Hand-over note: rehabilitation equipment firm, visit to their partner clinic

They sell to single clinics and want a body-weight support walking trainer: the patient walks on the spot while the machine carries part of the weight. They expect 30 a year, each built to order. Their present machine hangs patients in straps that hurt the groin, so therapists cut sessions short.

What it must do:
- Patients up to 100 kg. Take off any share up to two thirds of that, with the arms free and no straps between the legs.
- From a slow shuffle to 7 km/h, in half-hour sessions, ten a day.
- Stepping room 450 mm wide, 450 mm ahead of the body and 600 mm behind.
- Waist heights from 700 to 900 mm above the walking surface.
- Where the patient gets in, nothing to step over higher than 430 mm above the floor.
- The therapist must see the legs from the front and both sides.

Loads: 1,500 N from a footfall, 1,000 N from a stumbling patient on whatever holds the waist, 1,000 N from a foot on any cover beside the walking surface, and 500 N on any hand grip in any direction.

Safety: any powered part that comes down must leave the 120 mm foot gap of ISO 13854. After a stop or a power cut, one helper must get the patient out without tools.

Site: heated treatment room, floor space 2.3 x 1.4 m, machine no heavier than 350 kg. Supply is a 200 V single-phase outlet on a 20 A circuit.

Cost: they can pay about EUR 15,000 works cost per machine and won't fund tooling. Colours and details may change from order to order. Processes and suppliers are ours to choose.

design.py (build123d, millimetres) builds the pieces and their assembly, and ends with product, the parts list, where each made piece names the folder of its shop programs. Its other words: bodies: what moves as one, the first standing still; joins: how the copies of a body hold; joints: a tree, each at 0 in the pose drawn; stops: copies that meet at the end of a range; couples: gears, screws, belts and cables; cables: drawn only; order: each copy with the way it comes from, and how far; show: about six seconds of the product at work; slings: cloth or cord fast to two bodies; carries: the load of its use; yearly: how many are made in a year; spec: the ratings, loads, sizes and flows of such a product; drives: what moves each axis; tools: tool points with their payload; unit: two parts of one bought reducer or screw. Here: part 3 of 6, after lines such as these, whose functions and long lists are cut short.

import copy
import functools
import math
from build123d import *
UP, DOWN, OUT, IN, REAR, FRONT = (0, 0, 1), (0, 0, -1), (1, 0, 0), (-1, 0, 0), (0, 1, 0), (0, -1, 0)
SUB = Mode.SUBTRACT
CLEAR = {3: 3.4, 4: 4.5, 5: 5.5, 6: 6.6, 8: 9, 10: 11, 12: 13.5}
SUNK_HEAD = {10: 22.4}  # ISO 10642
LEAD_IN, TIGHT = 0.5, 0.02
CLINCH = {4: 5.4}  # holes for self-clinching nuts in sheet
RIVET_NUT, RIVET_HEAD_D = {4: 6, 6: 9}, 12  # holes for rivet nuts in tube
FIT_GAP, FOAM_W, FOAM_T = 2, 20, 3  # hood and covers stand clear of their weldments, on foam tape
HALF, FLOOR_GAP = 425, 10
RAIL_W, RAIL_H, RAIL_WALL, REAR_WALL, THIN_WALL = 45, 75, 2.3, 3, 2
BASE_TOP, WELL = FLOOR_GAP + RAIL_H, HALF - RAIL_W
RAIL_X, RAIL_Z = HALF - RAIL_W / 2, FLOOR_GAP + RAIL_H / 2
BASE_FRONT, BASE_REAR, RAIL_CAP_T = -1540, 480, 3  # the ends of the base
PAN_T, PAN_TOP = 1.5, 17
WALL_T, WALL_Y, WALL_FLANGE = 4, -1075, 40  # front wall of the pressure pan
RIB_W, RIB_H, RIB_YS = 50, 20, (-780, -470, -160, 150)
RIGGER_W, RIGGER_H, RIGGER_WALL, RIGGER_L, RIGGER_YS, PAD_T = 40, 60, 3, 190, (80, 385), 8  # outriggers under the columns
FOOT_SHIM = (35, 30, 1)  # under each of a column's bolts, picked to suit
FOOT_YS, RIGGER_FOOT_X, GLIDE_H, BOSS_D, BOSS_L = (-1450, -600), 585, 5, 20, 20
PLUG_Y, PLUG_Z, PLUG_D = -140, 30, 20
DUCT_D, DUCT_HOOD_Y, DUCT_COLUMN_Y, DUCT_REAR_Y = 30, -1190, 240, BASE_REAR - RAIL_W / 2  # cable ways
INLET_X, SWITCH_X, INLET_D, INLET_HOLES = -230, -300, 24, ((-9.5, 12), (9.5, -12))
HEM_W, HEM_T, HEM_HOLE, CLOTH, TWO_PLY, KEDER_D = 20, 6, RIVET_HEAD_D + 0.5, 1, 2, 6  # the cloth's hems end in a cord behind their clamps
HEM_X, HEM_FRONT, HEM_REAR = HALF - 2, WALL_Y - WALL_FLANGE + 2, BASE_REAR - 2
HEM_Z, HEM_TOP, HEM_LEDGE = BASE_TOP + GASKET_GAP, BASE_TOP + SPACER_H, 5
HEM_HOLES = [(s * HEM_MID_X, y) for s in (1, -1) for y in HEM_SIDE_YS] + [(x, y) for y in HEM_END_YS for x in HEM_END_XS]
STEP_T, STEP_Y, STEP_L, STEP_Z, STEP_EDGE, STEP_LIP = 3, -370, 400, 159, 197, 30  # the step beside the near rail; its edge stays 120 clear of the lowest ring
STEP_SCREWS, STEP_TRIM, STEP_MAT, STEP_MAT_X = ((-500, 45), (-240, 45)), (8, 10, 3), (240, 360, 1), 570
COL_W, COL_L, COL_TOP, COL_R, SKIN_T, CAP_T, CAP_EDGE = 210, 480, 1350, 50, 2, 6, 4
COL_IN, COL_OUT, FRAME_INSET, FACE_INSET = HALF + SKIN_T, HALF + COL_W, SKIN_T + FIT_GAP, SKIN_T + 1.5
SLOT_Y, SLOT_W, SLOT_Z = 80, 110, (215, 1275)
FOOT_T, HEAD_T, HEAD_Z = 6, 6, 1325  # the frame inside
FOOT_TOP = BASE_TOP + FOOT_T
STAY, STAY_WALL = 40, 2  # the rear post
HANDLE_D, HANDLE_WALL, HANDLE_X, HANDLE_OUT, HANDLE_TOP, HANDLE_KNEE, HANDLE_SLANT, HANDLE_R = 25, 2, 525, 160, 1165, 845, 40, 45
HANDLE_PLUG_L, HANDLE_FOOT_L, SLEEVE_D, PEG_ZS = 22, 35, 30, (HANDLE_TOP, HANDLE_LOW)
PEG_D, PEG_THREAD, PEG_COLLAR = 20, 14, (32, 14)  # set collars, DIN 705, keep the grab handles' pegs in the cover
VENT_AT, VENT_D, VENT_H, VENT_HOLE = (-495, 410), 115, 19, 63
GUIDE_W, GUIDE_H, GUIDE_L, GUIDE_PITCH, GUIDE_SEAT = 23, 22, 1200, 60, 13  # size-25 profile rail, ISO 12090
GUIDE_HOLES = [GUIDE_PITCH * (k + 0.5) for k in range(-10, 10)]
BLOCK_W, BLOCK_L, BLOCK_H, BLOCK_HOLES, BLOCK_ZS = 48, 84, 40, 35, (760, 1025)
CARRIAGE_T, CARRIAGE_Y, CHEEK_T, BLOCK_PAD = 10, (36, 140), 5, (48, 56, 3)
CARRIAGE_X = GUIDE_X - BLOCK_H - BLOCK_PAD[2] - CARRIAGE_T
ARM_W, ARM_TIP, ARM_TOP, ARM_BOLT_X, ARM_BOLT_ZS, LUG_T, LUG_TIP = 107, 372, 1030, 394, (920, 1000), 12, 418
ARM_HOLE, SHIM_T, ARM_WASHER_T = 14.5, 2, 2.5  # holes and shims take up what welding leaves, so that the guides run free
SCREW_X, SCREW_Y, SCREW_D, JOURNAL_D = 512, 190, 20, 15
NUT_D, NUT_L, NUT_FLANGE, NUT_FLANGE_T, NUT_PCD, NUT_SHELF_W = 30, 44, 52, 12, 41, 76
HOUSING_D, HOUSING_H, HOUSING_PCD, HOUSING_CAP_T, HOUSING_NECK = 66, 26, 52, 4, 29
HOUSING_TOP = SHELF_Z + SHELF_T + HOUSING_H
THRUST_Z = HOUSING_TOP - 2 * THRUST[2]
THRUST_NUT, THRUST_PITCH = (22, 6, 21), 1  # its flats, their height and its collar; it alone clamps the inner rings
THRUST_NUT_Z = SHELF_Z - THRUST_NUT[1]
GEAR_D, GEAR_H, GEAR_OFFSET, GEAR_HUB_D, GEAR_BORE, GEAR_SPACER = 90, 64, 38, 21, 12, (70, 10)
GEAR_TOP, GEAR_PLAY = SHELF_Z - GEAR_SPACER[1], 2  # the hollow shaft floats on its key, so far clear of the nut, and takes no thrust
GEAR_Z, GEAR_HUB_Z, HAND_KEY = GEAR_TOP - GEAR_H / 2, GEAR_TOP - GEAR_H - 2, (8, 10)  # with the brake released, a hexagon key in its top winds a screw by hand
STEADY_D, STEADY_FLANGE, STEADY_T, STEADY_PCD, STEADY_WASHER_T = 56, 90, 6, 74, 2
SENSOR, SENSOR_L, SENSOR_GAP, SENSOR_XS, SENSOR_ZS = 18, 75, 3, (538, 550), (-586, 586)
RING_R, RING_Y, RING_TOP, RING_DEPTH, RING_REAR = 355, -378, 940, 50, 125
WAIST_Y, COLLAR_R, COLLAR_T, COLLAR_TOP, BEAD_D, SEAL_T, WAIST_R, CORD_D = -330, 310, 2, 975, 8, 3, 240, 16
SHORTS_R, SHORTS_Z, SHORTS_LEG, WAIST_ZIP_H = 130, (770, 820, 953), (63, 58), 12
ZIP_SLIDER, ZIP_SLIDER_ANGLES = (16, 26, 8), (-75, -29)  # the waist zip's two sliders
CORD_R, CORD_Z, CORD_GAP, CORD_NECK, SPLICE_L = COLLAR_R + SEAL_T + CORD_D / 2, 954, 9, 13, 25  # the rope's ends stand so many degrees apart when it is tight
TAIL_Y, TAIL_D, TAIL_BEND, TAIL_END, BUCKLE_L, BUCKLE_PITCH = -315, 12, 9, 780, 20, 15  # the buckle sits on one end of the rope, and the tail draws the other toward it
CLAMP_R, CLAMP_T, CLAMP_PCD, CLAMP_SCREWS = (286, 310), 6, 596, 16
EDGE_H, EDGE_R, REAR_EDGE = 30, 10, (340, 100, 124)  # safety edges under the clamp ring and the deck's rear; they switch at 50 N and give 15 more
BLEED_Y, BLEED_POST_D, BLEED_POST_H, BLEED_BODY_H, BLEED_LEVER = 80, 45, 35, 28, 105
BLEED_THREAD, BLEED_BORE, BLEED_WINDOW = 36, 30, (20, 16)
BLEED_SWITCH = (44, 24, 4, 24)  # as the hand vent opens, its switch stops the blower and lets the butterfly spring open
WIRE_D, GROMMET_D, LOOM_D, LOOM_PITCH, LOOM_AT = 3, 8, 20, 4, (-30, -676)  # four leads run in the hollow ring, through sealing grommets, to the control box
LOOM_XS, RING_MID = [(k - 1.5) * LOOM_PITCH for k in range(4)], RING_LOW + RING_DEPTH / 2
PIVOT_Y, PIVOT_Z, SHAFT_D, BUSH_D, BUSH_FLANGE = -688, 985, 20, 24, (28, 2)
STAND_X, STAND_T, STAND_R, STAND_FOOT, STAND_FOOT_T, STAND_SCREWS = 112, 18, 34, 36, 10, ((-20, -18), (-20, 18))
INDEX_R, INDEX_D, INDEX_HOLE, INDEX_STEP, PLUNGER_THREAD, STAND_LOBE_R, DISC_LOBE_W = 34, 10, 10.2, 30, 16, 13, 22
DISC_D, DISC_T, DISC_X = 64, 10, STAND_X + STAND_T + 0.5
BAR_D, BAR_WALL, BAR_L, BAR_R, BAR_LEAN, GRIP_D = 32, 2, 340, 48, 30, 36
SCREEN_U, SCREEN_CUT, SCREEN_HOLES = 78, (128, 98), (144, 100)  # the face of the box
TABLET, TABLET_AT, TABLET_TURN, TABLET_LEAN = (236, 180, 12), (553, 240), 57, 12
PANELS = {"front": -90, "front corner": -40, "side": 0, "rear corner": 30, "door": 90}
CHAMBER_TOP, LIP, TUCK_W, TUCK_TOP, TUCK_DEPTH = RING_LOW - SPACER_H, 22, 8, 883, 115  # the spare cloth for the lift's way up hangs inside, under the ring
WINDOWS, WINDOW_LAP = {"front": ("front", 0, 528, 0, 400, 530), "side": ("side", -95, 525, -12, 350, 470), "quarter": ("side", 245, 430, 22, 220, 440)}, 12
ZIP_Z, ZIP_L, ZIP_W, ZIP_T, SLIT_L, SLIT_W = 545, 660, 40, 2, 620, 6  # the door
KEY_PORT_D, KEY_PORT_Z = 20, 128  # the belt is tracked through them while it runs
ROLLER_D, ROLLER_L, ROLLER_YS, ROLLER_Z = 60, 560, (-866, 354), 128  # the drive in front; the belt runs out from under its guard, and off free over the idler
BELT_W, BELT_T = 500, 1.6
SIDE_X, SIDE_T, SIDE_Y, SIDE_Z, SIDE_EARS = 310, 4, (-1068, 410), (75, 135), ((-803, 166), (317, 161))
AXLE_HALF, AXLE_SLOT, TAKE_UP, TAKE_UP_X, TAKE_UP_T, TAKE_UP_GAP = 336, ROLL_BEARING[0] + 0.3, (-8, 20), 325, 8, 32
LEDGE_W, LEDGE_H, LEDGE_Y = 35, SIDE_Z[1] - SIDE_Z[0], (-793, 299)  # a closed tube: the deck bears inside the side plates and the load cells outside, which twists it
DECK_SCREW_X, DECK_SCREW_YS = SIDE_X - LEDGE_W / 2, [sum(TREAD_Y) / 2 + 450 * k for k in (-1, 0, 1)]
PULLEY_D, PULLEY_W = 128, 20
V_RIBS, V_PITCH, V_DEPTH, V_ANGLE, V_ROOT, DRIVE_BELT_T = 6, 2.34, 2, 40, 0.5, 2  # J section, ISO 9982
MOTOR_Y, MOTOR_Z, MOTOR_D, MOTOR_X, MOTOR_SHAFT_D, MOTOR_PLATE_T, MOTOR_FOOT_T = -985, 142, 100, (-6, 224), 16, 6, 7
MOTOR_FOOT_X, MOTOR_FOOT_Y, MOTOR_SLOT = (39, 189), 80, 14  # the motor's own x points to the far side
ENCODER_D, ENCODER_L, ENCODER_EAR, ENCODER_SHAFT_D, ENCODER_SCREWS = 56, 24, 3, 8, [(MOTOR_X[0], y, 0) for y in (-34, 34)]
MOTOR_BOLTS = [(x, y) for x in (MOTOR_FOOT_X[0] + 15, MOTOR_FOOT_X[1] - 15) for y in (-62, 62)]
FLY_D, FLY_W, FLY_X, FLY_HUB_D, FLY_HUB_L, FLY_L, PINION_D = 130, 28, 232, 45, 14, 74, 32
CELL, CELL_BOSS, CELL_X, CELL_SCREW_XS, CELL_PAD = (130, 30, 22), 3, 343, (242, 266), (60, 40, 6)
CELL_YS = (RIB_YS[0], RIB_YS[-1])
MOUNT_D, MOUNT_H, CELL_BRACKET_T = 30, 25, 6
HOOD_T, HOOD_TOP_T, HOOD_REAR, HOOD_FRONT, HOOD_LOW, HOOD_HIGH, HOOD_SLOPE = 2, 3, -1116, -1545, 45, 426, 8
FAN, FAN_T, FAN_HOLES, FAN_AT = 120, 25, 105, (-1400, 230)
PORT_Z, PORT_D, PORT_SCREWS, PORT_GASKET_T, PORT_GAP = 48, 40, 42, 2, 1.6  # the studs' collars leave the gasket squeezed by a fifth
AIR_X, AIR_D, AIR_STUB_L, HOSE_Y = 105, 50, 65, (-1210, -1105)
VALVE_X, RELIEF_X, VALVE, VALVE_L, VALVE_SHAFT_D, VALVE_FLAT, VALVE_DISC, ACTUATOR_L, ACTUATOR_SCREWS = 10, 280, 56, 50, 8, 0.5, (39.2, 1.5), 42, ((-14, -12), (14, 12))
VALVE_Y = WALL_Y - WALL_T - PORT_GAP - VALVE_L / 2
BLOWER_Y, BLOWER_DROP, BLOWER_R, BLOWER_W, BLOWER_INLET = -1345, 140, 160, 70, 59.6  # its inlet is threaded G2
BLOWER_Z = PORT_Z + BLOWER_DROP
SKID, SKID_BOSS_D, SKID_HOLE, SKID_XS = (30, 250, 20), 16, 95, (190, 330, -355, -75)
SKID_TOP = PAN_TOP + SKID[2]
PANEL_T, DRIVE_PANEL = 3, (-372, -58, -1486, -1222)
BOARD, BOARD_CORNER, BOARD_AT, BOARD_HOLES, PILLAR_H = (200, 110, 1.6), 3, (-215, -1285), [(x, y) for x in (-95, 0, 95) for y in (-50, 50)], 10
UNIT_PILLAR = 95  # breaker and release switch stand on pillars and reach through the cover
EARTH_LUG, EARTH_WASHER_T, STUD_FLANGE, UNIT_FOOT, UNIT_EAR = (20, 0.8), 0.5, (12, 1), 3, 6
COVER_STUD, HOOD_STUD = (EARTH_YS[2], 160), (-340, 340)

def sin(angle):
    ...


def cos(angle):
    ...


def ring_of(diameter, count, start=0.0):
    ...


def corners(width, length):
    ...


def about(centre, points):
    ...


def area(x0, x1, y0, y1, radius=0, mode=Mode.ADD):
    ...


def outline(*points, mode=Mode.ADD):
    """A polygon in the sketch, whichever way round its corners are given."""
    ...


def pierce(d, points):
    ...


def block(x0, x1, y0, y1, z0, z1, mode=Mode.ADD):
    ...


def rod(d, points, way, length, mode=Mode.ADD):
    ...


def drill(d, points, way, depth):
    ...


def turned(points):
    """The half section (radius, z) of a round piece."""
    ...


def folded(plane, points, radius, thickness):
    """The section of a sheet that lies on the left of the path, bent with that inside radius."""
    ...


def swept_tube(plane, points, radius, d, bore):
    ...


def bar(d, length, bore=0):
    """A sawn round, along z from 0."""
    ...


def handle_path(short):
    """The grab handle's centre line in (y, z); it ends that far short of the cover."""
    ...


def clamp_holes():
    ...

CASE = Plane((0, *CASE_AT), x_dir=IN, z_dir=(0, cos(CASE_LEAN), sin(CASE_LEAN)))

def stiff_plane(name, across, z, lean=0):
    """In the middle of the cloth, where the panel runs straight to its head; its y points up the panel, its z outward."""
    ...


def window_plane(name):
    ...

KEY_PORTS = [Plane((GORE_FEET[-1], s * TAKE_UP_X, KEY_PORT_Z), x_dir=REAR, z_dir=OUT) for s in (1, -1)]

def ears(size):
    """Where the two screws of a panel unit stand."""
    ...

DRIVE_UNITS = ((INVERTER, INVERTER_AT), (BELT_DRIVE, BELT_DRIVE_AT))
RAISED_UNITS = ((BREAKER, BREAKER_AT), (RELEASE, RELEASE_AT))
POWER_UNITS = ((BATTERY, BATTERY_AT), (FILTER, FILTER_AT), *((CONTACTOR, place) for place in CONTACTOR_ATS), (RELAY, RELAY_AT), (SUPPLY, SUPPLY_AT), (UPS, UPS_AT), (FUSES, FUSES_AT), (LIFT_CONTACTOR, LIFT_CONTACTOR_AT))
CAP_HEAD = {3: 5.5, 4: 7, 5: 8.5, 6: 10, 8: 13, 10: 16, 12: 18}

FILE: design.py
BUTTON_HEAD = {3: 5.7, 4: 7.6, 5: 9.5, 6: 10.5, 8: 14}


def hexagon(flats, z, height, mode=Mode.ADD):
    with BuildSketch(Plane.XY.offset(z)) as section:
        RegularPolygon(flats / 2, 6, major_radius=False)
    extrude(section.sketch, height, mode=mode)


@functools.cache
def cap_screw(size, length):
    with BuildPart() as screw:
        rod(size, [(0, 0, 0)], DOWN, length)
        rod(CAP_HEAD[size], [(0, 0, 0)], UP, size)
        hexagon(0.8 * size, 0.45 * size, size, SUB)
    return screw.part


@functools.cache
def button_screw(size, length):
    rim, high = BUTTON_HEAD[size] / 2, 0.55 * size
    with BuildPart() as screw:
        with BuildSketch(Plane.XZ):
            with BuildLine():
                Polyline((0.4 * size, high), (0, high), (0, -length), (size / 2, -length), (size / 2, 0), (rim, 0), (rim, 0.15 * high))
                RadiusArc((rim, 0.15 * high), (0.4 * size, high), -size)
            make_face()
        revolve(axis=Axis.Z)
        hexagon(0.6 * size, 0.4 * high, high, SUB)
    return screw.part


def sunk_screw(size, length):
    rim, shank = SUNK_HEAD[size] / 2, size / 2
    with BuildPart() as screw:
        revolve(turned([(0, 0), (rim, 0), (shank, shank - rim), (shank, -length), (0, -length)]), Axis.Z)
        hexagon(0.6 * size, -0.4 * size, size, SUB)
    return screw.part


def set_screw(size, length):
    with BuildPart() as screw:
        rod(size, [(0, 0, 0)], DOWN, length)
        hexagon(size / 2, -size / 2, size, SUB)
    return screw.part


def nut(size, flats, height):
    with BuildPart() as piece:
        hexagon(flats, 0, height)
        drill(size, [(0, 0, 0)], UP, height)
    return piece.part


def lock_nut():
    with BuildPart() as piece:
        add(nut(5, 8, 4.7))
        add(bar(7.5, 6.2, 5))
    return piece.part


def clinch_nut(size):
    d, height = {4: (7.9, 2)}[size]
    with BuildPart() as piece:
        rod(d, [(0, 0, 0)], UP, height)
        rod(CLINCH[size], [(0, 0, 0)], DOWN, 0.9)
        drill(size, [(0, 0, height)], DOWN, height + 0.9)
    return piece.part


RIVET_THREAD = {4: 6, 6: 10}


def rivet_nut(size, head=0):
    """Its shank points down; the one with a spacer head is closed at its end."""
    # The bulge that setting gives it is left off
    deep = size + RIVET_THREAD[size]
    with BuildPart() as piece:
        rod(RIVET_NUT[size], [(0, 0, 0)], DOWN, deep + 2 * bool(head))
        if head:
            rod(RIVET_HEAD_D, [(0, 0, 0)], UP, head)
        drill(size + 0.2, [(0, 0, head)], DOWN, head + size)
        drill(size, [(0, 0, 0)], DOWN, deep)
    return piece.part


def plain_stud(size, length, collar=0):
    with BuildPart() as stud:
        rod(size, [(0, 0, 0)], UP, length)
        if collar:
            rod(size + 1.5, [(0, 0, 0)], UP, collar)
    return stud.part


def bearing_ring(size, inner):
    bore, outside, width = size
    land = 0.32 * (outside - bore)
    with BuildPart() as ring:
        add(bar(bore + land, width, bore) if inner else bar(outside, width, bore + land + 0.1))
        chamfer(ring.edges().filter_by(GeomType.CIRCLE).group_by(SortBy.RADIUS)[0 if inner else -1], 0.3)
    return ring.part


def parallel_key(width, length):
    """Along x, lying on z = 0."""
    with BuildPart() as key:
        with BuildSketch():
            SlotOverall(length, width)
        extrude(amount=width)
    return key.part


def gland(size):
    flats, high = {12: (15, 22), 16: (19, 25)}[size]
    with BuildPart() as piece:
        rod(size, [(0, 0, 0)], DOWN, 8)
        hexagon(flats, 0, 3.5)
        rod(flats - 3, [(0, 0, 0)], UP, high)
        rod(flats + 1.7, [(0, 0, 5.5)], UP, high - 10)
        drill(size / 2 + 0.5, [(0, 0, high)], DOWN, high + 8)
    return piece.part


def stud_part(d, height, thread, stud, hole=0):
    """A foot, bumper or mount: it stands on z = 0 and its stud points down."""
    with BuildPart() as piece:
        add(bar(d, height))
        chamfer(piece.edges().filter_by(GeomType.CIRCLE).sort_by(Axis.Z)[-1], min(1, d / 12))
        rod(thread, [(0, 0, 0)], DOWN, stud)
        if hole:
            drill(thread, [(0, 0, height)], DOWN, hole)
    return piece.part


def make_blanking_plug():
    with BuildPart() as plug:
        add(bar(PLUG_D + 6, 5))
        fillet(plug.edges().filter_by(GeomType.CIRCLE).sort_by(Axis.Z)[-1], 3)
        rod(PLUG_D + 0.8, [(0, 0, 0)], DOWN, 6)
    return plug.part


def duct_bush(length):
    with BuildPart() as bush:
        rod(DUCT_D + 4, [(0, 0, 0)], UP, 1.5)
        rod(DUCT_D + 0.3, [(0, 0, 0)], DOWN, length)
        drill(DUCT_D - 3, [(0, 0, 1.5)], DOWN, length + 1.5)
    return bush.part


def grommet(d, places):
    """Its stem is a tenth over the hole, so that it seals."""
    with BuildPart() as piece:
        rod(d + 4, [(0, 0, 0)], UP, 1.5)
        rod(1.1 * d, [(0, 0, 0)], DOWN, 5)
        drill(WIRE_D, [(x, 0, 1.5) for x in places], DOWN, 6.5)
    return piece.part


def foam_tape(length, places):
    """Along x about its middle, punched for the screws."""
    with BuildPart() as tape:
        block(-length / 2, length / 2, -FOAM_W / 2, FOAM_W / 2, 0, FOAM_T)
        drill(6, [(x, 0, 0) for x in places], UP, FOAM_T)
    return tape.part


def step_trim(length):
    """Along x about its middle; the sheet's edge stands in it on z = 0."""
    width, height, floor = STEP_TRIM
    with BuildPart() as trim:
        block(-length / 2, length / 2, -width / 2, width / 2, -floor, height - floor)
        block(-length / 2, length / 2, -STEP_T / 2, STEP_T / 2, 0, height - floor, SUB)
    return trim.part


def make_step_mat():
    with BuildPart() as mat:
        Box(*STEP_MAT, align=(Align.CENTER, Align.CENTER, Align.MIN))
    return mat.part


def make_foot_shim():
    length, width, thickness = FOOT_SHIM
    with BuildPart() as shim:
        with BuildSketch():
            RectangleRounded(length, width, 3)
            with Locations((length / 2, 0)):
                SlotCenterToCenter(length, CLEAR[10], mode=SUB)
        extrude(amount=thickness)
    return shim.part


def make_peg_collar():
    d, width = PEG_COLLAR
    with BuildPart() as collar:
        add(bar(d, width, PEG_D + 0.04))
        drill(6, [(d / 2, 0, width / 2)], IN, d / 2)
    return collar.part


def d_size_body():
    with BuildPart() as body:
        with BuildSketch():
            RectangleRounded(26, 31, 3.5)
            pierce(CLEAR[3], INLET_HOLES)
        extrude(amount=2)
        rod(INLET_D - 0.4, [(0, 0, 0)], DOWN, 16)
    return body.part


def make_mains_inlet():
    with BuildPart() as inlet:
        add(d_size_body())
        drill(19, [(0, 0, 2)], DOWN, 13)
    return inlet.part


def make_main_switch():
    with BuildPart() as switch:
        add(d_size_body())
        with BuildSketch(Plane.YZ):
            outline((-9, 2), (9, 2), (9, 6), (0, 3.5), (-9, 3))
        extrude(amount=6, both=True)
    return switch.part


def make_guide_rail():
    """Along x about its middle, lying on z = 0."""
    with BuildPart() as rail:
        block(-GUIDE_L / 2, GUIDE_L / 2, -GUIDE_W / 2, GUIDE_W / 2, 0, GUIDE_H)
        for s in (1, -1):
            block(-GUIDE_L / 2, GUIDE_L / 2, s * GUIDE_W / 2 - 2, s * GUIDE_W / 2 + 2, 10, 16, SUB)
        drill(7, [(x, 0, 0) for x in GUIDE_HOLES], UP, GUIDE_H)
        drill(11, [(x, 0, GUIDE_SEAT) for x in GUIDE_HOLES], UP, GUIDE_H)
    return rail.part


def make_guide_block():
    play = 0.05
    with BuildPart() as runner:
        block(-BLOCK_L / 2, BLOCK_L / 2, -BLOCK_W / 2, BLOCK_W / 2, 5.5, BLOCK_H)
        block(-BLOCK_L / 2, BLOCK_L / 2, -GUIDE_W / 2 - play, GUIDE_W / 2 + play, 0, GUIDE_H + play, SUB)
        for s in (1, -1):
            block(-BLOCK_L / 2, BLOCK_L / 2, s * (GUIDE_W / 2 + play) - 2, s * (GUIDE_W / 2 + play) + 2, 10 + play, 16 - play)
        drill(6, [(x, y, BLOCK_H) for x, y in corners(BLOCK_HOLES, BLOCK_HOLES)], DOWN, 8)
    return runner.part


LIFT_KEY, LIFT_KEY_DEPTH = (4, 30), 2.5


def make_lead_screw():
    """Its ends come machined."""
    # Its trapezoidal thread is drawn plain
    top, shoulder = HEAD_Z + HEAD_T + STEADY_T, THRUST_NUT_Z - 1
    with BuildPart() as screw:
        rod(GEAR_BORE, [(0, 0, shoulder)], DOWN, shoulder - GEAR_HUB_Z - 1)
        rod(JOURNAL_D, [(0, 0, shoulder)], UP, top - shoulder)
        rod(SCREW_D, [(0, 0, HOUSING_TOP)], UP, HEAD_Z - 3 - HOUSING_TOP)
        hexagon(HAND_KEY[0], top - HAND_KEY[1], HAND_KEY[1], SUB)
        with BuildSketch(Plane((GEAR_BORE / 2, 0, GEAR_Z), x_dir=UP, z_dir=OUT)):
            SlotOverall(LIFT_KEY[1], LIFT_KEY[0])
        extrude(amount=-LIFT_KEY_DEPTH, mode=SUB)
    return screw.part


def make_thrust_nut():
    flats, height, collar = THRUST_NUT
    with BuildPart() as piece:
        add(nut(JOURNAL_D, flats, height))
        add(bar(collar, THRUST_Z - THRUST_NUT_Z, JOURNAL_D))
    return piece.part


def make_lead_nut():
    with BuildPart() as piece:
        with BuildSketch():
            Circle(NUT_FLANGE / 2)
            pierce(CLEAR[5], ring_of(NUT_PCD, 4, 45))
        extrude(amount=NUT_FLANGE_T)
        rod(NUT_D, [(0, 0, 0)], DOWN, NUT_L - NUT_FLANGE_T)
        drill(SCREW_D + 0.1, [(0, 0, NUT_FLANGE_T)], DOWN, NUT_L)
    return piece.part


GEAR_MOTOR_END, WORM_WHEEL = 205, (54, 14)


def make_gearmotor():
    with BuildPart() as case:
        Cylinder(GEAR_D / 2, GEAR_H)
        rod(44, [(GEAR_OFFSET, -45, 0)], REAR, 100)  # worm
        rod(60, [(GEAR_OFFSET, 50, 0)], REAR, 110)  # motor
        rod(54, [(GEAR_OFFSET, 160, 0)], REAR, GEAR_MOTOR_END - 160)  # brake and encoder
        drill(GEAR_HUB_D + 0.1, [(0, 0, GEAR_H / 2)], DOWN, GEAR_H)
        Cylinder(WORM_WHEEL[0] / 2 + 1, WORM_WHEEL[1] + 0.1, mode=SUB)
        for s in (1, -1):
            drill(6, [(x, y, s * GEAR_H / 2) for x, y in ring_of(HOUSING_PCD, 4, 45)], (0, 0, -s), 13)
    return case.part


def make_gearmotor_hub():
    length = THRUST_NUT_Z - GEAR_PLAY - GEAR_HUB_Z
    with BuildPart() as hub:
        add(bar(GEAR_HUB_D, length))
        rod(WORM_WHEEL[0], [(0, 0, GEAR_Z - GEAR_HUB_Z - WORM_WHEEL[1] / 2)], UP, WORM_WHEEL[1])
        drill(GEAR_BORE + 0.02, [(0, 0, 0)], UP, length)
        block(0, GEAR_BORE / 2 + 1.8, -LIFT_KEY[0] / 2, LIFT_KEY[0] / 2, 0, length, SUB)
    return hub.part


def make_limit_switch():
    """Its sensing face is x = 0."""
    with BuildPart() as switch:
        block(0, SENSOR_L, -SENSOR / 2, SENSOR / 2, 0, SENSOR)
        drill(CLEAR[3], [(x - CARRIAGE_X - CARRIAGE_T - SENSOR_GAP, 0, 0) for x in SENSOR_XS], UP, SENSOR)
    return switch.part


def panel_unit(size, fins=0):
    """An electrical unit on a foot with two screw holes, with a terminal step at each end."""
    width, length, height = size
    body = length / 2 - 2 * UNIT_EAR - 2
    with BuildPart() as unit:
        block(-width / 2, width / 2, -length / 2, length / 2, 0, UNIT_FOOT)
        block(-width / 2, width / 2, -body, body, 0, 0.65 * height)
        block(-width / 2, width / 2, 12 - body, body - 12, 0, height)
        for k in range(fins):
            x = (k - (fins - 1) / 2) * width / (fins + 1)
            block(x - 1.5, x + 1.5, -body, body, height - 6, height, SUB)
        drill(CLEAR[4], [(x, y, 0) for x, y in ears(size)], UP, UNIT_FOOT)
    return unit.part


def make_earth_stud():
    """The lug's washer lies on its flange, at z = 0."""
    with BuildPart() as stud:
        add(plain_stud(4, 8))
        rod(STUD_FLANGE[0], [(0, 0, 0)], DOWN, STUD_FLANGE[1])
    return stud.part


def make_earth_lug():
    length, thickness = EARTH_LUG
    with BuildPart() as lug:
        add(bar(9, thickness, 4.3))
        block(-2.5, 2.5, -length, -3, 0, thickness)
        rod(5, [(0, -length, 2.5)], REAR, 9)
    return lug.part


def make_earth_tab():
    """A flat tab on the stud, and the wire's receptacle pushed on to it."""
    length, thickness = EARTH_LUG
    with BuildPart() as tab:
        add(bar(9, thickness, 4.3))
        block(-3.15, 3.15, -length, -3, 0, thickness)
        block(-4.5, 4.5, -length, -8, 0, 5)
    return tab.part


def make_vent_cap():
    neck = VENT_HOLE / 2 - 0.2
    with BuildPart() as cap:
        rod(VENT_D, [(0, 0, 4)], UP, VENT_H - 4)
        fillet(cap.edges().filter_by(GeomType.CIRCLE), 4)
        rod(VENT_HOLE + 10, [(0, 0, 0)], UP, 4)
        revolve(turned([(0, 0), (neck, 0), (neck, -CAP_T), (neck + 0.7, -CAP_T), (neck - 0.5, -CAP_T - 3), (0, -CAP_T - 3)]), Axis.Z)
        drill(VENT_HOLE - 4, [(0, 0, -CAP_T - 3)], UP, CAP_T + VENT_H)
        with Locations((0, 0, -CAP_T - 3)), PolarLocations(neck, 8):
            Box(8, 4, CAP_T + 3, align=(Align.CENTER, Align.CENTER, Align.MIN), mode=SUB)
        drill(VENT_D - 12, [(0, 0, 8)], UP, VENT_H - 11)
        drill(12, [(x, y, 4) for x, y in ring_of(88, 10)], UP, 4)
    return cap.part


def make_handle_sleeve():
    path = handle_path(-20)
    with BuildPart() as sleeve:
        add(swept_tube(Plane.YZ, [(-HANDLE_OUT, HANDLE_TOP - HANDLE_R), *path[2:]], HANDLE_R, SLEEVE_D, HANDLE_D))
        split(bisect_by=Plane.XZ.offset(0.5))
    return sleeve.part


CORD_END, CORD_WAY = Vector(CORD_R * cos(CORD_GAP), -CORD_R * sin(CORD_GAP)), Vector(sin(CORD_GAP), cos(CORD_GAP))


def make_seal_cord():
    """About the waist's axis: from the end that is crimped in the buckle, once round, to the end that carries the tail."""
    with BuildPart() as cord:
        with BuildSketch(Plane.XZ):
            with Locations((CORD_R, 0)):
                Circle(CORD_D / 2)
        revolve(axis=Axis.Z, revolution_arc=360 - CORD_GAP)
        rod(CORD_NECK, [(CORD_R, 0, 0)], FRONT, BUCKLE_L - 2)
        drill(TAIL_D, [CORD_END + CORD_WAY], -CORD_WAY, SPLICE_L + 1)
    return cord.part


def make_cord_tail():
    """From the rope's free end through the buckle's cam, and out over the ring's edge."""
    start = CORD_END - CORD_WAY * SPLICE_L
    cam, edge, turn = CORD_R + BUCKLE_PITCH, RING_R + TAIL_D / 2 + 1, TAIL_Y - WAIST_Y
    with BuildPart() as tail:
        with BuildLine() as path:
            FilletPolyline(start, CORD_END + CORD_WAY * 5, (cam, -BUCKLE_L - 5), (cam, turn), (edge, turn), (edge, turn, TAIL_END - CORD_Z), radius=TAIL_BEND)
        with BuildSketch(Plane(start, z_dir=CORD_WAY)):
            Circle(TAIL_D / 2)
        sweep(path=path.wire())
    return tail.part


def make_waist_zip():
    middle, (width, length, height), seat = WAIST_R - 1.5 * SEAL_T, ZIP_SLIDER, WAIST_ZIP_H + 2 * SEAL_T + 1
    with BuildPart() as zipper:
        add(bar(2 * middle + SEAL_T, WAIST_ZIP_H, 2 * middle - SEAL_T))
        with BuildSketch(Plane.XY.offset(seat)):
            for angle in ZIP_SLIDER_ANGLES:
                with PolarLocations(middle, 1, angle):
                    RectangleRounded(width, length, 5)
        extrude(amount=height)
        rod(SEAL_T - 0.4, [(middle * cos(a), middle * sin(a), 0) for a in ZIP_SLIDER_ANGLES], UP, seat)
    return zipper.part


def make_shorts():
    """About the waist's axis; their skirt is zipped into the seal."""
    (hem, seat, band), skirt, (spread, leg) = SHORTS_Z, WAIST_R - 3 * SEAL_T, SHORTS_LEG
    with BuildPart() as shorts:
        revolve(folded(Plane.XZ, [(SHORTS_R, seat), (SHORTS_R, band), (skirt, band), (skirt, band - WAIST_ZIP_H)], 4, SEAL_T), Axis.Z)
        rod(2 * SHORTS_R, [(0, 0, seat)], DOWN, SEAL_T)
        rod(2 * leg, [(s * spread, 0, seat) for s in (1, -1)], DOWN, seat - hem)
        drill(2 * (leg - SEAL_T), [(s * spread, 0, seat) for s in (1, -1)], DOWN, seat - hem)
    return shorts.part


def make_cam_buckle():
    """From the rope's end: a crimped sleeve, and beside it the cam that squeezes the tail."""
    with BuildPart() as buckle:
        rod(CORD_D, [(0, 0, 0), (BUCKLE_PITCH, 0, 0)], FRONT, BUCKLE_L)
        block(BUCKLE_PITCH - 5, BUCKLE_PITCH + 5, -BUCKLE_L, -4, 0, CORD_D / 2 + 4)  # the cam's lever
        drill(CORD_NECK - 0.2, [(0, 0, 0)], FRONT, BUCKLE_L)
        drill(TAIL_D - 0.4, [(BUCKLE_PITCH, 0, 0)], FRONT, BUCKLE_L)
    return buckle.part


def edge_section(plane, first, last):
    """A safety edge hangs from its foot at y = 0."""
    with BuildSketch(plane) as section:
        area(first, last, -EDGE_H, 0)
        fillet(section.vertices().group_by(Axis.Y)[0], EDGE_R)
    return section.sketch


def make_ring_edge():
    # Its hollow and its contact strip are left off
    with BuildPart() as edge:
        revolve(edge_section(Plane.XZ, *CLAMP_R), Axis.Z)
        drill(BUTTON_HEAD[6] + 1.5, [(x, y, 0) for x, y in clamp_holes()], DOWN, 4)
    return edge.part


def make_rear_edge():
    with BuildPart() as edge:
        extrude(edge_section(Plane.YZ, *REAR_EDGE[1:]), REAR_EDGE[0], both=True)
    return edge.part


def make_air_probe():
    with BuildPart() as probe:
        rod(GROMMET_D + 4, [(0, 0, 0)], UP, 1.5)
        rod(GROMMET_D + 0.3, [(0, 0, 0)], DOWN, 5)
        rod(4, [(0, 0, 0)], UP, 16)
    return probe.part


def make_hem_keder():
    with BuildPart() as keder:
        with BuildLine() as path:
            x, first, last = HEM_X - KEDER_D / 2, HEM_FRONT + KEDER_D / 2, HEM_REAR - KEDER_D / 2
            FilletPolyline((-x, first), (x, first), (x, last), (-x, last), radius=KEDER_D, close=True)
        with BuildSketch(Plane(path.wire() @ 0, z_dir=path.wire() % 0)):
            Circle(KEDER_D / 2)
        sweep(path=path.wire())
    return keder.part


def make_top_keder():
    with BuildPart() as keder:
        Torus(CLAMP_R[0] - KEDER_D / 2 - 0.5, KEDER_D / 2)
    return keder.part


def make_door_zip():
    with BuildPart() as door:
        with BuildSketch():
            RectangleRounded(ZIP_W, ZIP_L, 10)
        extrude(amount=ZIP_T / 2)
        block(-4, 4, -SLIT_L / 2, SLIT_L / 2, 0, ZIP_T + 1)  # teeth
        block(-8, 8, SLIT_L / 2 - 30, SLIT_L / 2, 0, 8)  # slider
    return door.part


def make_key_port():
    with BuildPart() as port:
        rod(KEY_PORT_D + 14, [(0, 0, 0)], UP, 1.5)
        rod(KEY_PORT_D + 6, [(0, 0, 0)], UP, 8)
        drill(KEY_PORT_D, [(0, 0, 0)], UP, 6)
    return port.part


BLEED_ROOF = 4


def vent_windows(z, turn):
    with Locations(Location((0, 0, z - BLEED_ROOF - 3 - BLEED_WINDOW[1] / 2), (0, 0, turn))):
        Box(BLEED_WINDOW[0], 2 * BLEED_BORE, BLEED_WINDOW[1], mode=SUB)


def make_vent_valve():
    with BuildPart() as valve:
        hexagon(41, 0, BLEED_BODY_H)
        block(0, BLEED_SWITCH[0], -BLEED_SWITCH[1] / 2, BLEED_SWITCH[1] / 2, *BLEED_SWITCH[2:])  # position switch
        rod(BLEED_THREAD, [(0, 0, 0)], DOWN, 12)
        drill(BLEED_BORE + 0.1, [(0, 0, BLEED_BODY_H - BLEED_ROOF + 0.05)], DOWN, BLEED_BODY_H + 12)
        vent_windows(BLEED_BODY_H, 0)
        drill(8.1, [(0, 0, BLEED_BODY_H)], DOWN, BLEED_ROOF)
        rod(3, [(8, 0, BLEED_BODY_H)], UP, 3)  # stop peg
    return valve.part

def make_vent_lever():
    with BuildPart() as lever:
        rod(BLEED_BORE, [(0, 0, -BLEED_ROOF)], DOWN, BLEED_BODY_H - BLEED_ROOF - 2)  # the plug
        drill(BLEED_BORE - 3, [(0, 0, -BLEED_ROOF - 2)], DOWN, BLEED_BODY_H)
        vent_windows(0, 90)
        rod(8, [(0, 0, 0)], DOWN, BLEED_ROOF)
        rod(24, [(0, 0, 0)], UP, 14)
        rod(9, [(0, 0, 8)], IN, 40)
        rod(17, [(-35, 0, 8)], IN, BLEED_LEVER - 35)
        with BuildSketch():
            SlotArc(CenterArc((0, 0), 8, -90, 90, mode=Mode.PRIVATE), 3.1)
        extrude(amount=3.5, mode=SUB)
    return lever.part


PLUNGER_HEX, PLUNGER_STROKE = 10, 10


def make_plunger_body():
    with BuildPart() as body:
        hexagon(19, 0, PLUNGER_HEX)
        rod(PLUNGER_THREAD, [(0, 0, 0)], DOWN, STAND_T)
        drill(INDEX_D, [(0, 0, PLUNGER_HEX)], DOWN, PLUNGER_HEX + STAND_T)
    return body.part


def make_plunger_pin():
    with BuildPart() as pin:
        rod(25, [(0, 0, PLUNGER_HEX)], UP, 18)
        fillet(pin.edges().filter_by(GeomType.CIRCLE).sort_by(Axis.Z)[-1], 5)
        rod(INDEX_D - 0.05, [(0, 0, PLUNGER_HEX)], DOWN, PLUNGER_HEX + DISC_X + DISC_T - STAND_X - 1)
    return pin.part


def make_hub_plug():
    with BuildPart() as plug:
        rod(SHAFT_D + 6, [(0, 0, 0)], UP, 1.5)
        rod(SHAFT_D + 0.3, [(0, 0, 0)], DOWN, 7)
    return plug.part


def knob_screw(size, length, d, height):
    with BuildPart() as knob:
        rod(d, [(0, 0, height / 2)], UP, height / 2)
        fillet(knob.edges().filter_by(GeomType.CIRCLE), height / 6)
        rod(size + 6, [(0, 0, 0)], UP, height / 2)
        rod(size, [(0, 0, 0)], DOWN, length)
    return knob.part


SCREEN_BEZEL, SCREEN_BODY = 4, 32


def make_touch_panel():
    with BuildPart() as panel:
        with BuildSketch():
            RectangleRounded(SCREEN_HOLES[0] + 14, SCREEN_HOLES[1] + 16, 5)
            pierce(CLEAR[4], corners(*SCREEN_HOLES))
        extrude(amount=SCREEN_BEZEL)
        with BuildSketch():
            RectangleRounded(SCREEN_CUT[0] - 1, SCREEN_CUT[1] - 1, 2)
        extrude(amount=-SCREEN_BODY)
        block(-58, 58, -44, 44, SCREEN_BEZEL - 1, SCREEN_BEZEL, SUB)
    return panel.part


def make_stop_button():
    with BuildPart() as button:
        rod(32, [(0, 0, 14)], UP, 11)
        fillet(button.edges().filter_by(GeomType.CIRCLE).sort_by(Axis.Z)[-1], 6)
        rod(20, [(0, 0, 0)], UP, 14)
        rod(29, [(0, 0, 0)], UP, 5)
        rod(22, [(0, 0, 0)], DOWN, 30)
    return button.part


def panel_button(lever=False):
    with BuildPart() as button:
        rod(29, [(0, 0, 0)], UP, 8)
        if lever:
            block(-3, 3, -12, 12, 8, 22)
        else:
            rod(21, [(0, 0, 8)], UP, 2)
        rod(22, [(0, 0, 0)], DOWN, 30)
    return button.part


TABLET_FACE = Plane((0, 0, 2), x_dir=OUT, z_dir=(0, -cos(TABLET_LEAN), sin(TABLET_LEAN)))


def make_tablet():
    with BuildPart() as tablet:
        with BuildSketch():
            area(10 - TABLET[0] / 2, TABLET[0] / 2 - 10, 12, TABLET[1] - 10, 6)
        extrude(amount=TABLET[2] - 4)
    return tablet.part


def make_tablet_folio():
    top = TABLET_FACE.from_local_coords((0, TABLET[1] - 8, 2))
    with BuildPart() as folio:
        with BuildSketch(TABLET_FACE):
            area(-TABLET[0] / 2, TABLET[0] / 2, 0, TABLET[1], 6)
        extrude(amount=TABLET[2])
        with BuildSketch(TABLET_FACE.offset(3)):
            area(10 + TIGHT - TABLET[0] / 2, TABLET[0] / 2 - 10 - TIGHT, 12 + TIGHT, TABLET[1] - 10 - TIGHT, 6)
        extrude(amount=TABLET[2], mode=SUB)
        with BuildSketch(Plane.YZ):
            outline((-4, 0), (68, 0), (top.Y + 3, top.Z), (top.Y, top.Z), (64, 3), (-4, 3))
        extrude(amount=TABLET[0] / 2 - 6, both=True)
    return folio.part


def belt_loop(a, radius_a, b, radius_b, thickness, width):
    """An endless belt round two wheels at (y, z)."""
    a, b = Vector(*a), Vector(*b)
    along = (b - a).normalized()
    lean = math.degrees(math.acos((radius_a - radius_b) / (b - a).length))
    up, down = along.rotate(Axis.Z, lean), along.rotate(Axis.Z, -lean)
    with BuildPart() as belt:
        with BuildSketch(Plane.YZ):
            for more, mode in ((thickness, Mode.ADD), (0, SUB)):
                p, q = radius_a + more, radius_b + more
                with BuildLine():
                    ThreePointArc(a + up * p, a - along * p, a + down * p)
                    Line(a + down * p, b + down * q)
                    ThreePointArc(b + down * q, b + along * q, b + up * q)
                    Line(b + up * q, a + up * p)
                make_face(mode=mode)
        extrude(amount=width / 2, both=True)
    return belt.part


def make_walking_belt():
    return belt_loop((ROLLER_YS[0], ROLLER_Z), ROLLER_D / 2, (ROLLER_YS[1], ROLLER_Z), ROLLER_D / 2, BELT_T, BELT_W)


def make_drive_belt():
    # Its ribs are left off
    return belt_loop((MOTOR_Y, MOTOR_Z), PINION_D / 2, (ROLLER_YS[0], ROLLER_Z), PULLEY_D / 2, DRIVE_BELT_T, V_RIBS * V_PITCH + 2)


MOTOR_FOOT_Z = SIDE_Z[0] + MOTOR_PLATE_T


def make_belt_motor():
    """Its axis is x."""
    foot = MOTOR_FOOT_Z - MOTOR_Z
    with BuildPart() as motor:
        rod(MOTOR_D - 4, [(MOTOR_X[0], 0, 0)], OUT, MOTOR_X[1] - MOTOR_X[0])
        rod(MOTOR_D, [(MOTOR_X[0], 0, 0), (MOTOR_X[1] - 25, 0, 0)], OUT, 25)  # end shields
        block(*MOTOR_FOOT_X, -25, 25, foot, 0)
        with BuildSketch(Plane.XY.offset(foot)):
            area(*MOTOR_FOOT_X, -MOTOR_FOOT_Y, MOTOR_FOOT_Y, 4)
            with Locations(*MOTOR_BOLTS):
                SlotCenterToCenter(MOTOR_SLOT, CLEAR[8], rotation=90, mode=SUB)
        extrude(amount=MOTOR_FOOT_T)
        drill(MOTOR_SHAFT_D + 0.1, [(MOTOR_X[1], 0, 0)], IN, 200)
        drill(ENCODER_SHAFT_D + 0.5, [(MOTOR_X[0], 0, 0)], OUT, 40)
        drill(3, ENCODER_SCREWS, OUT, 8)
        drill(14, [(MOTOR_X[0], y, z) for y, z in ring_of(76, 4, 45)], OUT, MOTOR_X[1] - MOTOR_X[0])  # air ways
    return motor.part


def make_belt_encoder():
    with BuildPart() as encoder:
        rod(ENCODER_D, [(MOTOR_X[0], 0, 0)], IN, ENCODER_L)
        with BuildSketch(Plane.YZ.offset(MOTOR_X[0])):
            SlotCenterToCenter(2 * ENCODER_SCREWS[1][1], 12)
        extrude(amount=-ENCODER_EAR)
        drill(CLEAR[3], ENCODER_SCREWS, IN, ENCODER_EAR)
        drill(ENCODER_SHAFT_D + 0.5, [(MOTOR_X[0], 0, 0)], IN, ENCODER_L - 4)
    return encoder.part


def make_belt_motor_shaft():
    with BuildPart() as shaft:
        rod(MOTOR_SHAFT_D, [(MOTOR_X[1] - 200, 0, 0)], OUT, 200 + FLY_X + FLY_L - MOTOR_X[1] - 4)
        rod(ENCODER_SHAFT_D, [(MOTOR_X[0] - ENCODER_L + 6, 0, 0)], OUT, 60)
        block(FLY_X + 1, FLY_X + FLY_HUB_L, -MOTOR_SHAFT_D, 1 - MOTOR_SHAFT_D / 2, -8, 8, SUB)
    return shaft.part


def make_load_cell():
    first = CELL_X + 15 - CELL[0]
    with BuildPart() as cell:
        block(first, first + CELL[0], -CELL[1] / 2, CELL[1] / 2, CELL_BOSS, CELL_BOSS + CELL[2])
        block(first, first + 52, -CELL[1] / 2, CELL[1] / 2, 0, CELL_BOSS)
        drill(15, [(first + x, -CELL[1] / 2, CELL_BOSS + CELL[2] / 2) for x in (68, 80)], REAR, CELL[1])
        drill(CLEAR[6], [(x, 0, 0) for x in CELL_SCREW_XS], UP, CELL_BOSS + CELL[2])
        drill(8, [(CELL_X, 0, CELL_BOSS + CELL[2])], DOWN, 14)
    return cell.part


BLOWER_FOOT_T, BLOWER_SPIGOT = 6, (110, 160)


def make_blower():
    """Its axis is x; it blows toward +y."""
    half, foot = BLOWER_W / 2, SKID_TOP + MOUNT_H - BLOWER_Z
    first, last = (x - AIR_X for x in SKID_XS[:2])
    with BuildPart() as blower:
        rod(2 * BLOWER_R, [(-half, 0, 0)], OUT, BLOWER_W)
        fillet(blower.edges().filter_by(GeomType.CIRCLE), 12)
        block(-28, 28, 0, BLOWER_SPIGOT[0], -BLOWER_DROP - 28, -BLOWER_DROP + 28)
        rod(AIR_D, [(0, 0, -BLOWER_DROP)], REAR, BLOWER_SPIGOT[1])
        rod(BLOWER_INLET, [(0, 0, 0)], IN, half + 25)
        rod(124, [(half, 0, 0)], OUT, 160)
        for x, y in ring_of(124, 16, 11.25):
            rod(10, [(half + 20, x, y)], OUT, 130)  # cooling ribs
        rod(140, [(half + 150, 0, 0)], OUT, 60)  # fan cowl
        block(half + 40, half + 120, -36, 36, 0, 100)  # terminal box
        block(first - 10, last - 35, -40, 40, foot, 0)
        block(first - 18, last + 18, -SKID_HOLE - 18, SKID_HOLE + 18, foot, foot + BLOWER_FOOT_T)
        drill(CLEAR[8], [(x, s * SKID_HOLE, foot) for x in (first, last) for s in (1, -1)], UP, BLOWER_FOOT_T)
        drill(2 * BLOWER_R - 14, [(7 - half, 0, 0)], OUT, BLOWER_W - 14)
        drill(AIR_D - 6, [(0, 4, -BLOWER_DROP)], REAR, BLOWER_SPIGOT[1])
        drill(BLOWER_INLET - 6, [(0, 0, 0)], IN, half + 25)
        drill(19.1, [(0, 0, 0)], OUT, half + 170)
    return blower.part


def make_impeller():
    with BuildPart() as impeller:
        rod(2 * BLOWER_R - 30, [(20, 0, 0)], OUT, 4)
        with BuildSketch(Plane.YZ.offset(20)):
            with PolarLocations(92, 10):
                Rectangle(100, 3, rotation=12)
        extrude(amount=-42)
        rod(40, [(24, 0, 0)], IN, 24)
        rod(19, [(0, 0, 0)], OUT, BLOWER_W / 2 + 170)
    return impeller.part


def make_silencer():
    with BuildPart() as silencer:
        rod(130, [(0, 0, 24)], UP, 96)
        fillet(silencer.edges().filter_by(GeomType.CIRCLE), 8)
        rod(BLOWER_INLET + 8, [(0, 0, 0)], UP, 24)
        drill(BLOWER_INLET, [(0, 0, 0)], UP, 110)
        drill(14, [(x, y, 120) for x, y in ring_of(44, 6)], DOWN, 10)
    return silencer.part


def make_hose_clip():
    with BuildPart() as clip:
        add(bar(AIR_D + 9.6, 12, AIR_D + 8))
        block(AIR_D / 2 + 4.2, AIR_D / 2 + 13, -9, 9, 0, 12)
    return clip.part


ACTUATOR_HUB = (16, 3.5, 20)


def make_actuator():
    with BuildPart() as case:
        with BuildSketch():
            RectangleRounded(VALVE_L - 4, VALVE, 5)
            pierce(CLEAR[4], [(y, x) for x, y in ACTUATOR_SCREWS])
        extrude(amount=ACTUATOR_L)
        drill(ACTUATOR_HUB[0] + 0.1, [(0, 0, 0)], UP, ACTUATOR_HUB[2] + 1)
    return case.part


def make_actuator_hub():
    d, first, last = ACTUATOR_HUB
    with BuildPart() as hub:
        with BuildSketch(Plane.XY.offset(first)):
            Circle(VALVE_SHAFT_D / 2 - 0.025)
            area(VALVE_SHAFT_D / 2 - 1, d, -d, d, mode=SUB)
        extrude(amount=last - first)
        bore = hub.part
        rod(d, [(0, 0, first)], UP, last - first)
        add(bore, mode=SUB)
    return hub.part


RELIEF_FLANGE_T = 14


def make_relief_valve():
    """Its flange lies on z = 0."""
    with BuildPart() as valve:
        with BuildSketch():
            RectangleRounded(VALVE, VALVE, 3)
            pierce(CLEAR[5], corners(PORT_SCREWS, PORT_SCREWS))
        extrude(amount=RELIEF_FLANGE_T)
        rod(46, [(0, 0, 0)], UP, 70)
        rod(20, [(0, 0, 70)], UP, 12)
        drill(PORT_D, [(0, 0, 0)], UP, 20)
        drill(28, [(-30, 0, 42)], OUT, 60)
    return valve.part


def make_pressure_switch():
    with BuildPart() as switch:
        hexagon(24, 0, 8)
        rod(12, [(0, 0, 0)], DOWN, 9)
        rod(32, [(0, 0, 8)], UP, 42)
        drill(4, [(0, 0, -9)], UP, 16)
    return switch.part


def make_hood_fan():
    with BuildPart() as fan:
        with BuildSketch():
            RectangleRounded(FAN, FAN, 6)
            pierce(FAN - 4, [(0, 0)])
            pierce(CLEAR[4], corners(FAN_HOLES, FAN_HOLES))
        extrude(amount=FAN_T)
        rod(42, [(0, 0, 0)], UP, FAN_T - 2)
        with PolarLocations(FAN / 4, 4):
            Box(FAN / 2 - 2, 5, 3, align=(Align.CENTER, Align.CENTER, Align.MIN))
        with Locations((0, 0, 14)), PolarLocations(37, 7):
            Box(36, 22, 1.5, rotation=(40, 0, 0))
    return fan.part


def make_unit_pillar():
    with BuildPart() as pillar:
        hexagon(8, 0, UNIT_PILLAR)
        rod(4, [(0, 0, 0)], DOWN, 8)
        drill(4, [(0, 0, UNIT_PILLAR)], DOWN, 10)
    return pillar.part


def make_pressure_tap():
    with BuildPart() as barb:
        hexagon(8, 0, 4)
        rod(5, [(0, 0, 0)], DOWN, 5)
        rod(4, [(0, 0, 4)], UP, 8)
        drill(2.5, [(0, 0, 12)], DOWN, 17)
    return barb.part


def make_board_pillar():
    with BuildPart() as pillar:
        hexagon(5.5, 0, PILLAR_H)
        rod(3, [(0, 0, 0)], DOWN, 5)
        drill(3, [(0, 0, PILLAR_H)], DOWN, 7)
    return pillar.part


# ---------------------------------------------------------------- where each copy stands; near ones come first

def at(point, z=UP, x=None):
    return Location(Plane(point, x_dir=x, z_dir=z))


def each(points, z=UP, x=None):
    return [at(p, z, x) for p in points]


def level(points, z):
    return [(x, y, z) for x, y in points]


def pair(places, even="y"):
    """The places, then their mirror images. even: the piece's own axis along which it is symmetric, or its thickness if it is turned over."""
    def across(v):
        return Vector(-v.X, v.Y, v.Z)

    far = []
    for plane in map(Plane, places):
        origin, x, z = plane.origin, across(plane.x_dir), across(plane.z_dir)
        if even == "x":
            x = -x
        elif even != "y":
            origin, z = origin + plane.z_dir * even, -z
        far.append(at(across(origin), z, x))
    return places + far


def flat(z):
    return at((0, 0, z), UP, OUT)


def upright(x):
    return at((x, 0, 0), OUT, REAR)


def facing(y):
    return at((0, y, 0), FRONT, OUT)


def on_screw(z, points=((0, 0),), way=UP):
    return pair(each(level(about((SCREW_X, SCREW_Y), points), z), way, OUT))


def on_arm(out):
    return pair([at((ARM_BOLT_X, SLOT_Y + s * (ARM_W / 2 + out), z), (0, s, 0)) for s in (-1, 1) for z in ARM_BOLT_ZS])


def on_case(points, z=UP, x=OUT):
    return [Location(CASE) * at(p, z, x) for p in points]


def on_power_panel(points, lift=0, way=IN):
    return each([(-COL_IN - STAY - PANEL_T - lift, y, z) for y, z in points], way, FRONT)


def on_port(x, out=0):
    return each([(u, WALL_OUT - out, z) for u, z in about((x, PORT_Z), corners(PORT_SCREWS, PORT_SCREWS))], FRONT, OUT)


def on_panel(name, plane=Plane.XY):
    """On the chamber's near panel, and on the far one if there is one."""
    near = Location((0, WAIST_Y, 0), (0, 0, PANELS[name])) * Location(plane)
    return [near] if abs(PANELS[name]) == 90 else pair([near], "y" if plane == Plane.XY else "x")


def on_window(name):
    return on_panel(WINDOWS[name][0], window_plane(name).offset(-CLOTH))


def on_motor(points, z=UP, x=OUT):
    return [at((0, MOTOR_Y, 0), UP, IN) * at(p, z, x) for p in points]


def round_waist(radius, angle, z):
    return Vector(radius * cos(angle), WAIST_Y + radius * sin(angle), z)


def in_collar(angle):
    return at(round_waist(COLLAR_R - COLLAR_T, angle, RING_MID), (-cos(angle), -sin(angle), 0))


def on_earth_studs(lift):
    return [at(Vector(*point) + Vector(way) * (lift + STUD_FLANGE[1] * (k < WELDED_STUDS)), way, x) for k, (point, way, x) in enumerate(EARTH_STUDS.values())]


LEG = Vector(0, -sin(BAR_LEAN), cos(BAR_LEAN))
ACROSS_LEG = LEG.cross(Vector(OUT))
PIVOT = Vector(0, PIVOT_Y, PIVOT_Z)
PANEL_TOP, WALL_OUT, VALVE_AT = SKID_TOP + PANEL_T, WALL_Y - WALL_T, Vector(VALVE_X, VALVE_Y, PORT_Z)
FEET = [(RAIL_X, y) for y in FOOT_YS] + [(RIGGER_FOOT_X, y) for y in RIGGER_YS]
BLOWER_FEET = [(x, BLOWER_Y + s * SKID_HOLE) for x in SKID_XS[:2] for s in (1, -1)]
BLOWER_AT, MOTOR_AT = (AIR_X, BLOWER_Y, BLOWER_Z), (0, MOTOR_Y, MOTOR_Z)
DECK_SCREWS = [(DECK_SCREW_X, y) for y in DECK_SCREW_YS]
TABLET_PLACE = Location((*TABLET_AT, COL_TOP), (0, 0, TABLET_TURN))
HOME = [Location()]
POWER_EARS, RAISED_EARS, DRIVE_EARS = ([p for size, place in units for p in about(place, ears(size))] for units in (POWER_UNITS, RAISED_UNITS, DRIVE_UNITS))
LUG_SIDE = ARM_W / 2 - CHEEK_T - SHIM_T
WASHER_T, ROLLER_ENDS = 1.6, [(s, y) for s in (1, -1) for y in ROLLER_YS]
TAKE_UP_YS = (ROLLER_YS[0] - TAKE_UP_GAP, ROLLER_YS[1] + TAKE_UP_GAP)
# Each earth wire has its own stud, on a seat that is kept free of paint; those of cover and hood have a service loop, and pull off a tab
EARTH_STUDS = {
    "column": ((-606, 330, FOOT_TOP), UP, IN),
    "pan, drives": ((-306, -1182, PAN_TOP), UP, REAR),
    "rail, hood": ((-WELL, -1160, 55), OUT, FRONT),
    "rib, treadmill": ((-280, RIB_YS[1], PAN_TOP + RIB_H), UP, REAR),
    "rail, inlet": ((-HALF, 423, 60), IN, FRONT),
    "rail, panel": ((-HALF, 335, 60), IN, FRONT),
    "treadmill": ((LEDGE_W - SIDE_X, -600, 116), OUT, REAR),
    "cover": ((SKIN_T - COL_OUT, *COVER_STUD), OUT, FRONT),
    "hood": ((HOOD_STUD[0], HOOD_REAR - HOOD_T, HOOD_STUD[1]), FRONT, OUT),
}
WELDED_STUDS = 7
ON_WAIST = [at((0, WAIST_Y, 0), UP, OUT)]

AT = {
    "Chamber front": on_panel("front"),
    "Chamber near front corner": on_panel("front corner")[:1],
    "Chamber far front corner": on_panel("front corner")[1:],
    "Chamber near side": on_panel("side")[:1],
    "Chamber far side": on_panel("side")[1:],
    "Chamber near rear corner": on_panel("rear corner")[:1],
    "Chamber far rear corner": on_panel("rear corner")[1:],
    "Chamber door": on_panel("door"),
    "Chamber near front tape": ON_WAIST,
    "Chamber far front tape": ON_WAIST,
    "Chamber near front side tape": ON_WAIST,
    "Chamber far front side tape": ON_WAIST,
    "Chamber near rear side tape": ON_WAIST,
    "Chamber far rear side tape": ON_WAIST,
    "Chamber near door tape": ON_WAIST,
    "Chamber far door tape": ON_WAIST,
    "Chamber front window": on_window("front"),
    "Chamber side window": on_window("side"),
    "Chamber quarter window": on_window("quarter"),
    "Chamber zip": on_panel("door", stiff_plane("door", 0, ZIP_Z).offset(CLOTH / 2)),
    "Chamber key port": [place for port in KEY_PORTS for place in on_panel("door", port.offset(CLOTH / 2))],
    "Chamber hem": [flat(HEM_Z)],
    "Chamber hem keder": [flat(HEM_TOP + KEDER_D / 2 - 0.2)],
    "Chamber top": [at((0, WAIST_Y, CHAMBER_TOP), UP, OUT)],
    "Chamber top keder": [at((0, WAIST_Y, CHAMBER_TOP - KEDER_D / 2 + 0.2), UP, OUT)],

    "Floor pan": [flat(PAN_TOP - PAN_T)],
    "Near rail": [at((RAIL_X, 0, RAIL_Z), UP, OUT)],
    "Far rail": [at((-RAIL_X, 0, RAIL_Z), UP, OUT)],
    "Rear tube": [at((0, DUCT_REAR_Y, RAIL_Z), UP, OUT)],
    "Front tube": [at((0, BASE_FRONT + RAIL_W / 2, RAIL_Z), UP, OUT)],
    "Rail cap": pair([at((RAIL_X, BASE_FRONT + RAIL_CAP_T, RAIL_Z), FRONT, OUT), at((RAIL_X, BASE_REAR - RAIL_CAP_T, RAIL_Z), REAR, OUT)]),
    "Front wall": [at((0, WALL_Y, 0), UP, OUT)],
    "Air stub": [at((AIR_X, WALL_OUT, PORT_Z), FRONT)],
    "Air scoop": [at((AIR_X, 0, 0), UP, OUT)],
    "Pan rib": each([(0, y, PAN_TOP + RIB_H / 2) for y in RIB_YS], UP, OUT),
    "Skid": each([(x, BLOWER_Y, PAN_TOP + SKID[2] / 2) for x in SKID_XS], UP, OUT),
    "Cell pad": pair(each([(0, y, PAN_TOP + RIB_H) for y in CELL_YS], UP, OUT)),
    "Skid boss": each([(x, BLOWER_Y + s * SKID_HOLE, PAN_TOP + THIN_WALL) for x in SKID_XS for s in (1, -1)]),
    "Valve stud": on_port(VALVE_X),
    "Relief stud": on_port(RELIEF_X),
    "Earth stud": on_earth_studs(0)[:WELDED_STUDS],
    "Cover earth stud": on_earth_studs(-SKIN_T)[WELDED_STUDS:],
    "Bond washer": on_earth_studs(0),
    "Bond lug": on_earth_studs(EARTH_WASHER_T)[:WELDED_STUDS],
    "Bond tab": on_earth_studs(EARTH_WASHER_T)[WELDED_STUDS:],
    "Bond nut": on_earth_studs(EARTH_WASHER_T + EARTH_LUG[1]),
    "Duct bush": [at((-HALF, DUCT_COLUMN_Y, RAIL_Z), IN), at((-WELL, DUCT_HOOD_Y, RAIL_Z), OUT)],
    "Duct sleeve": pair([at((HALF, DUCT_REAR_Y, RAIL_Z), OUT)]),
    "Hem nut": each(level(HEM_HOLES, BASE_TOP)),
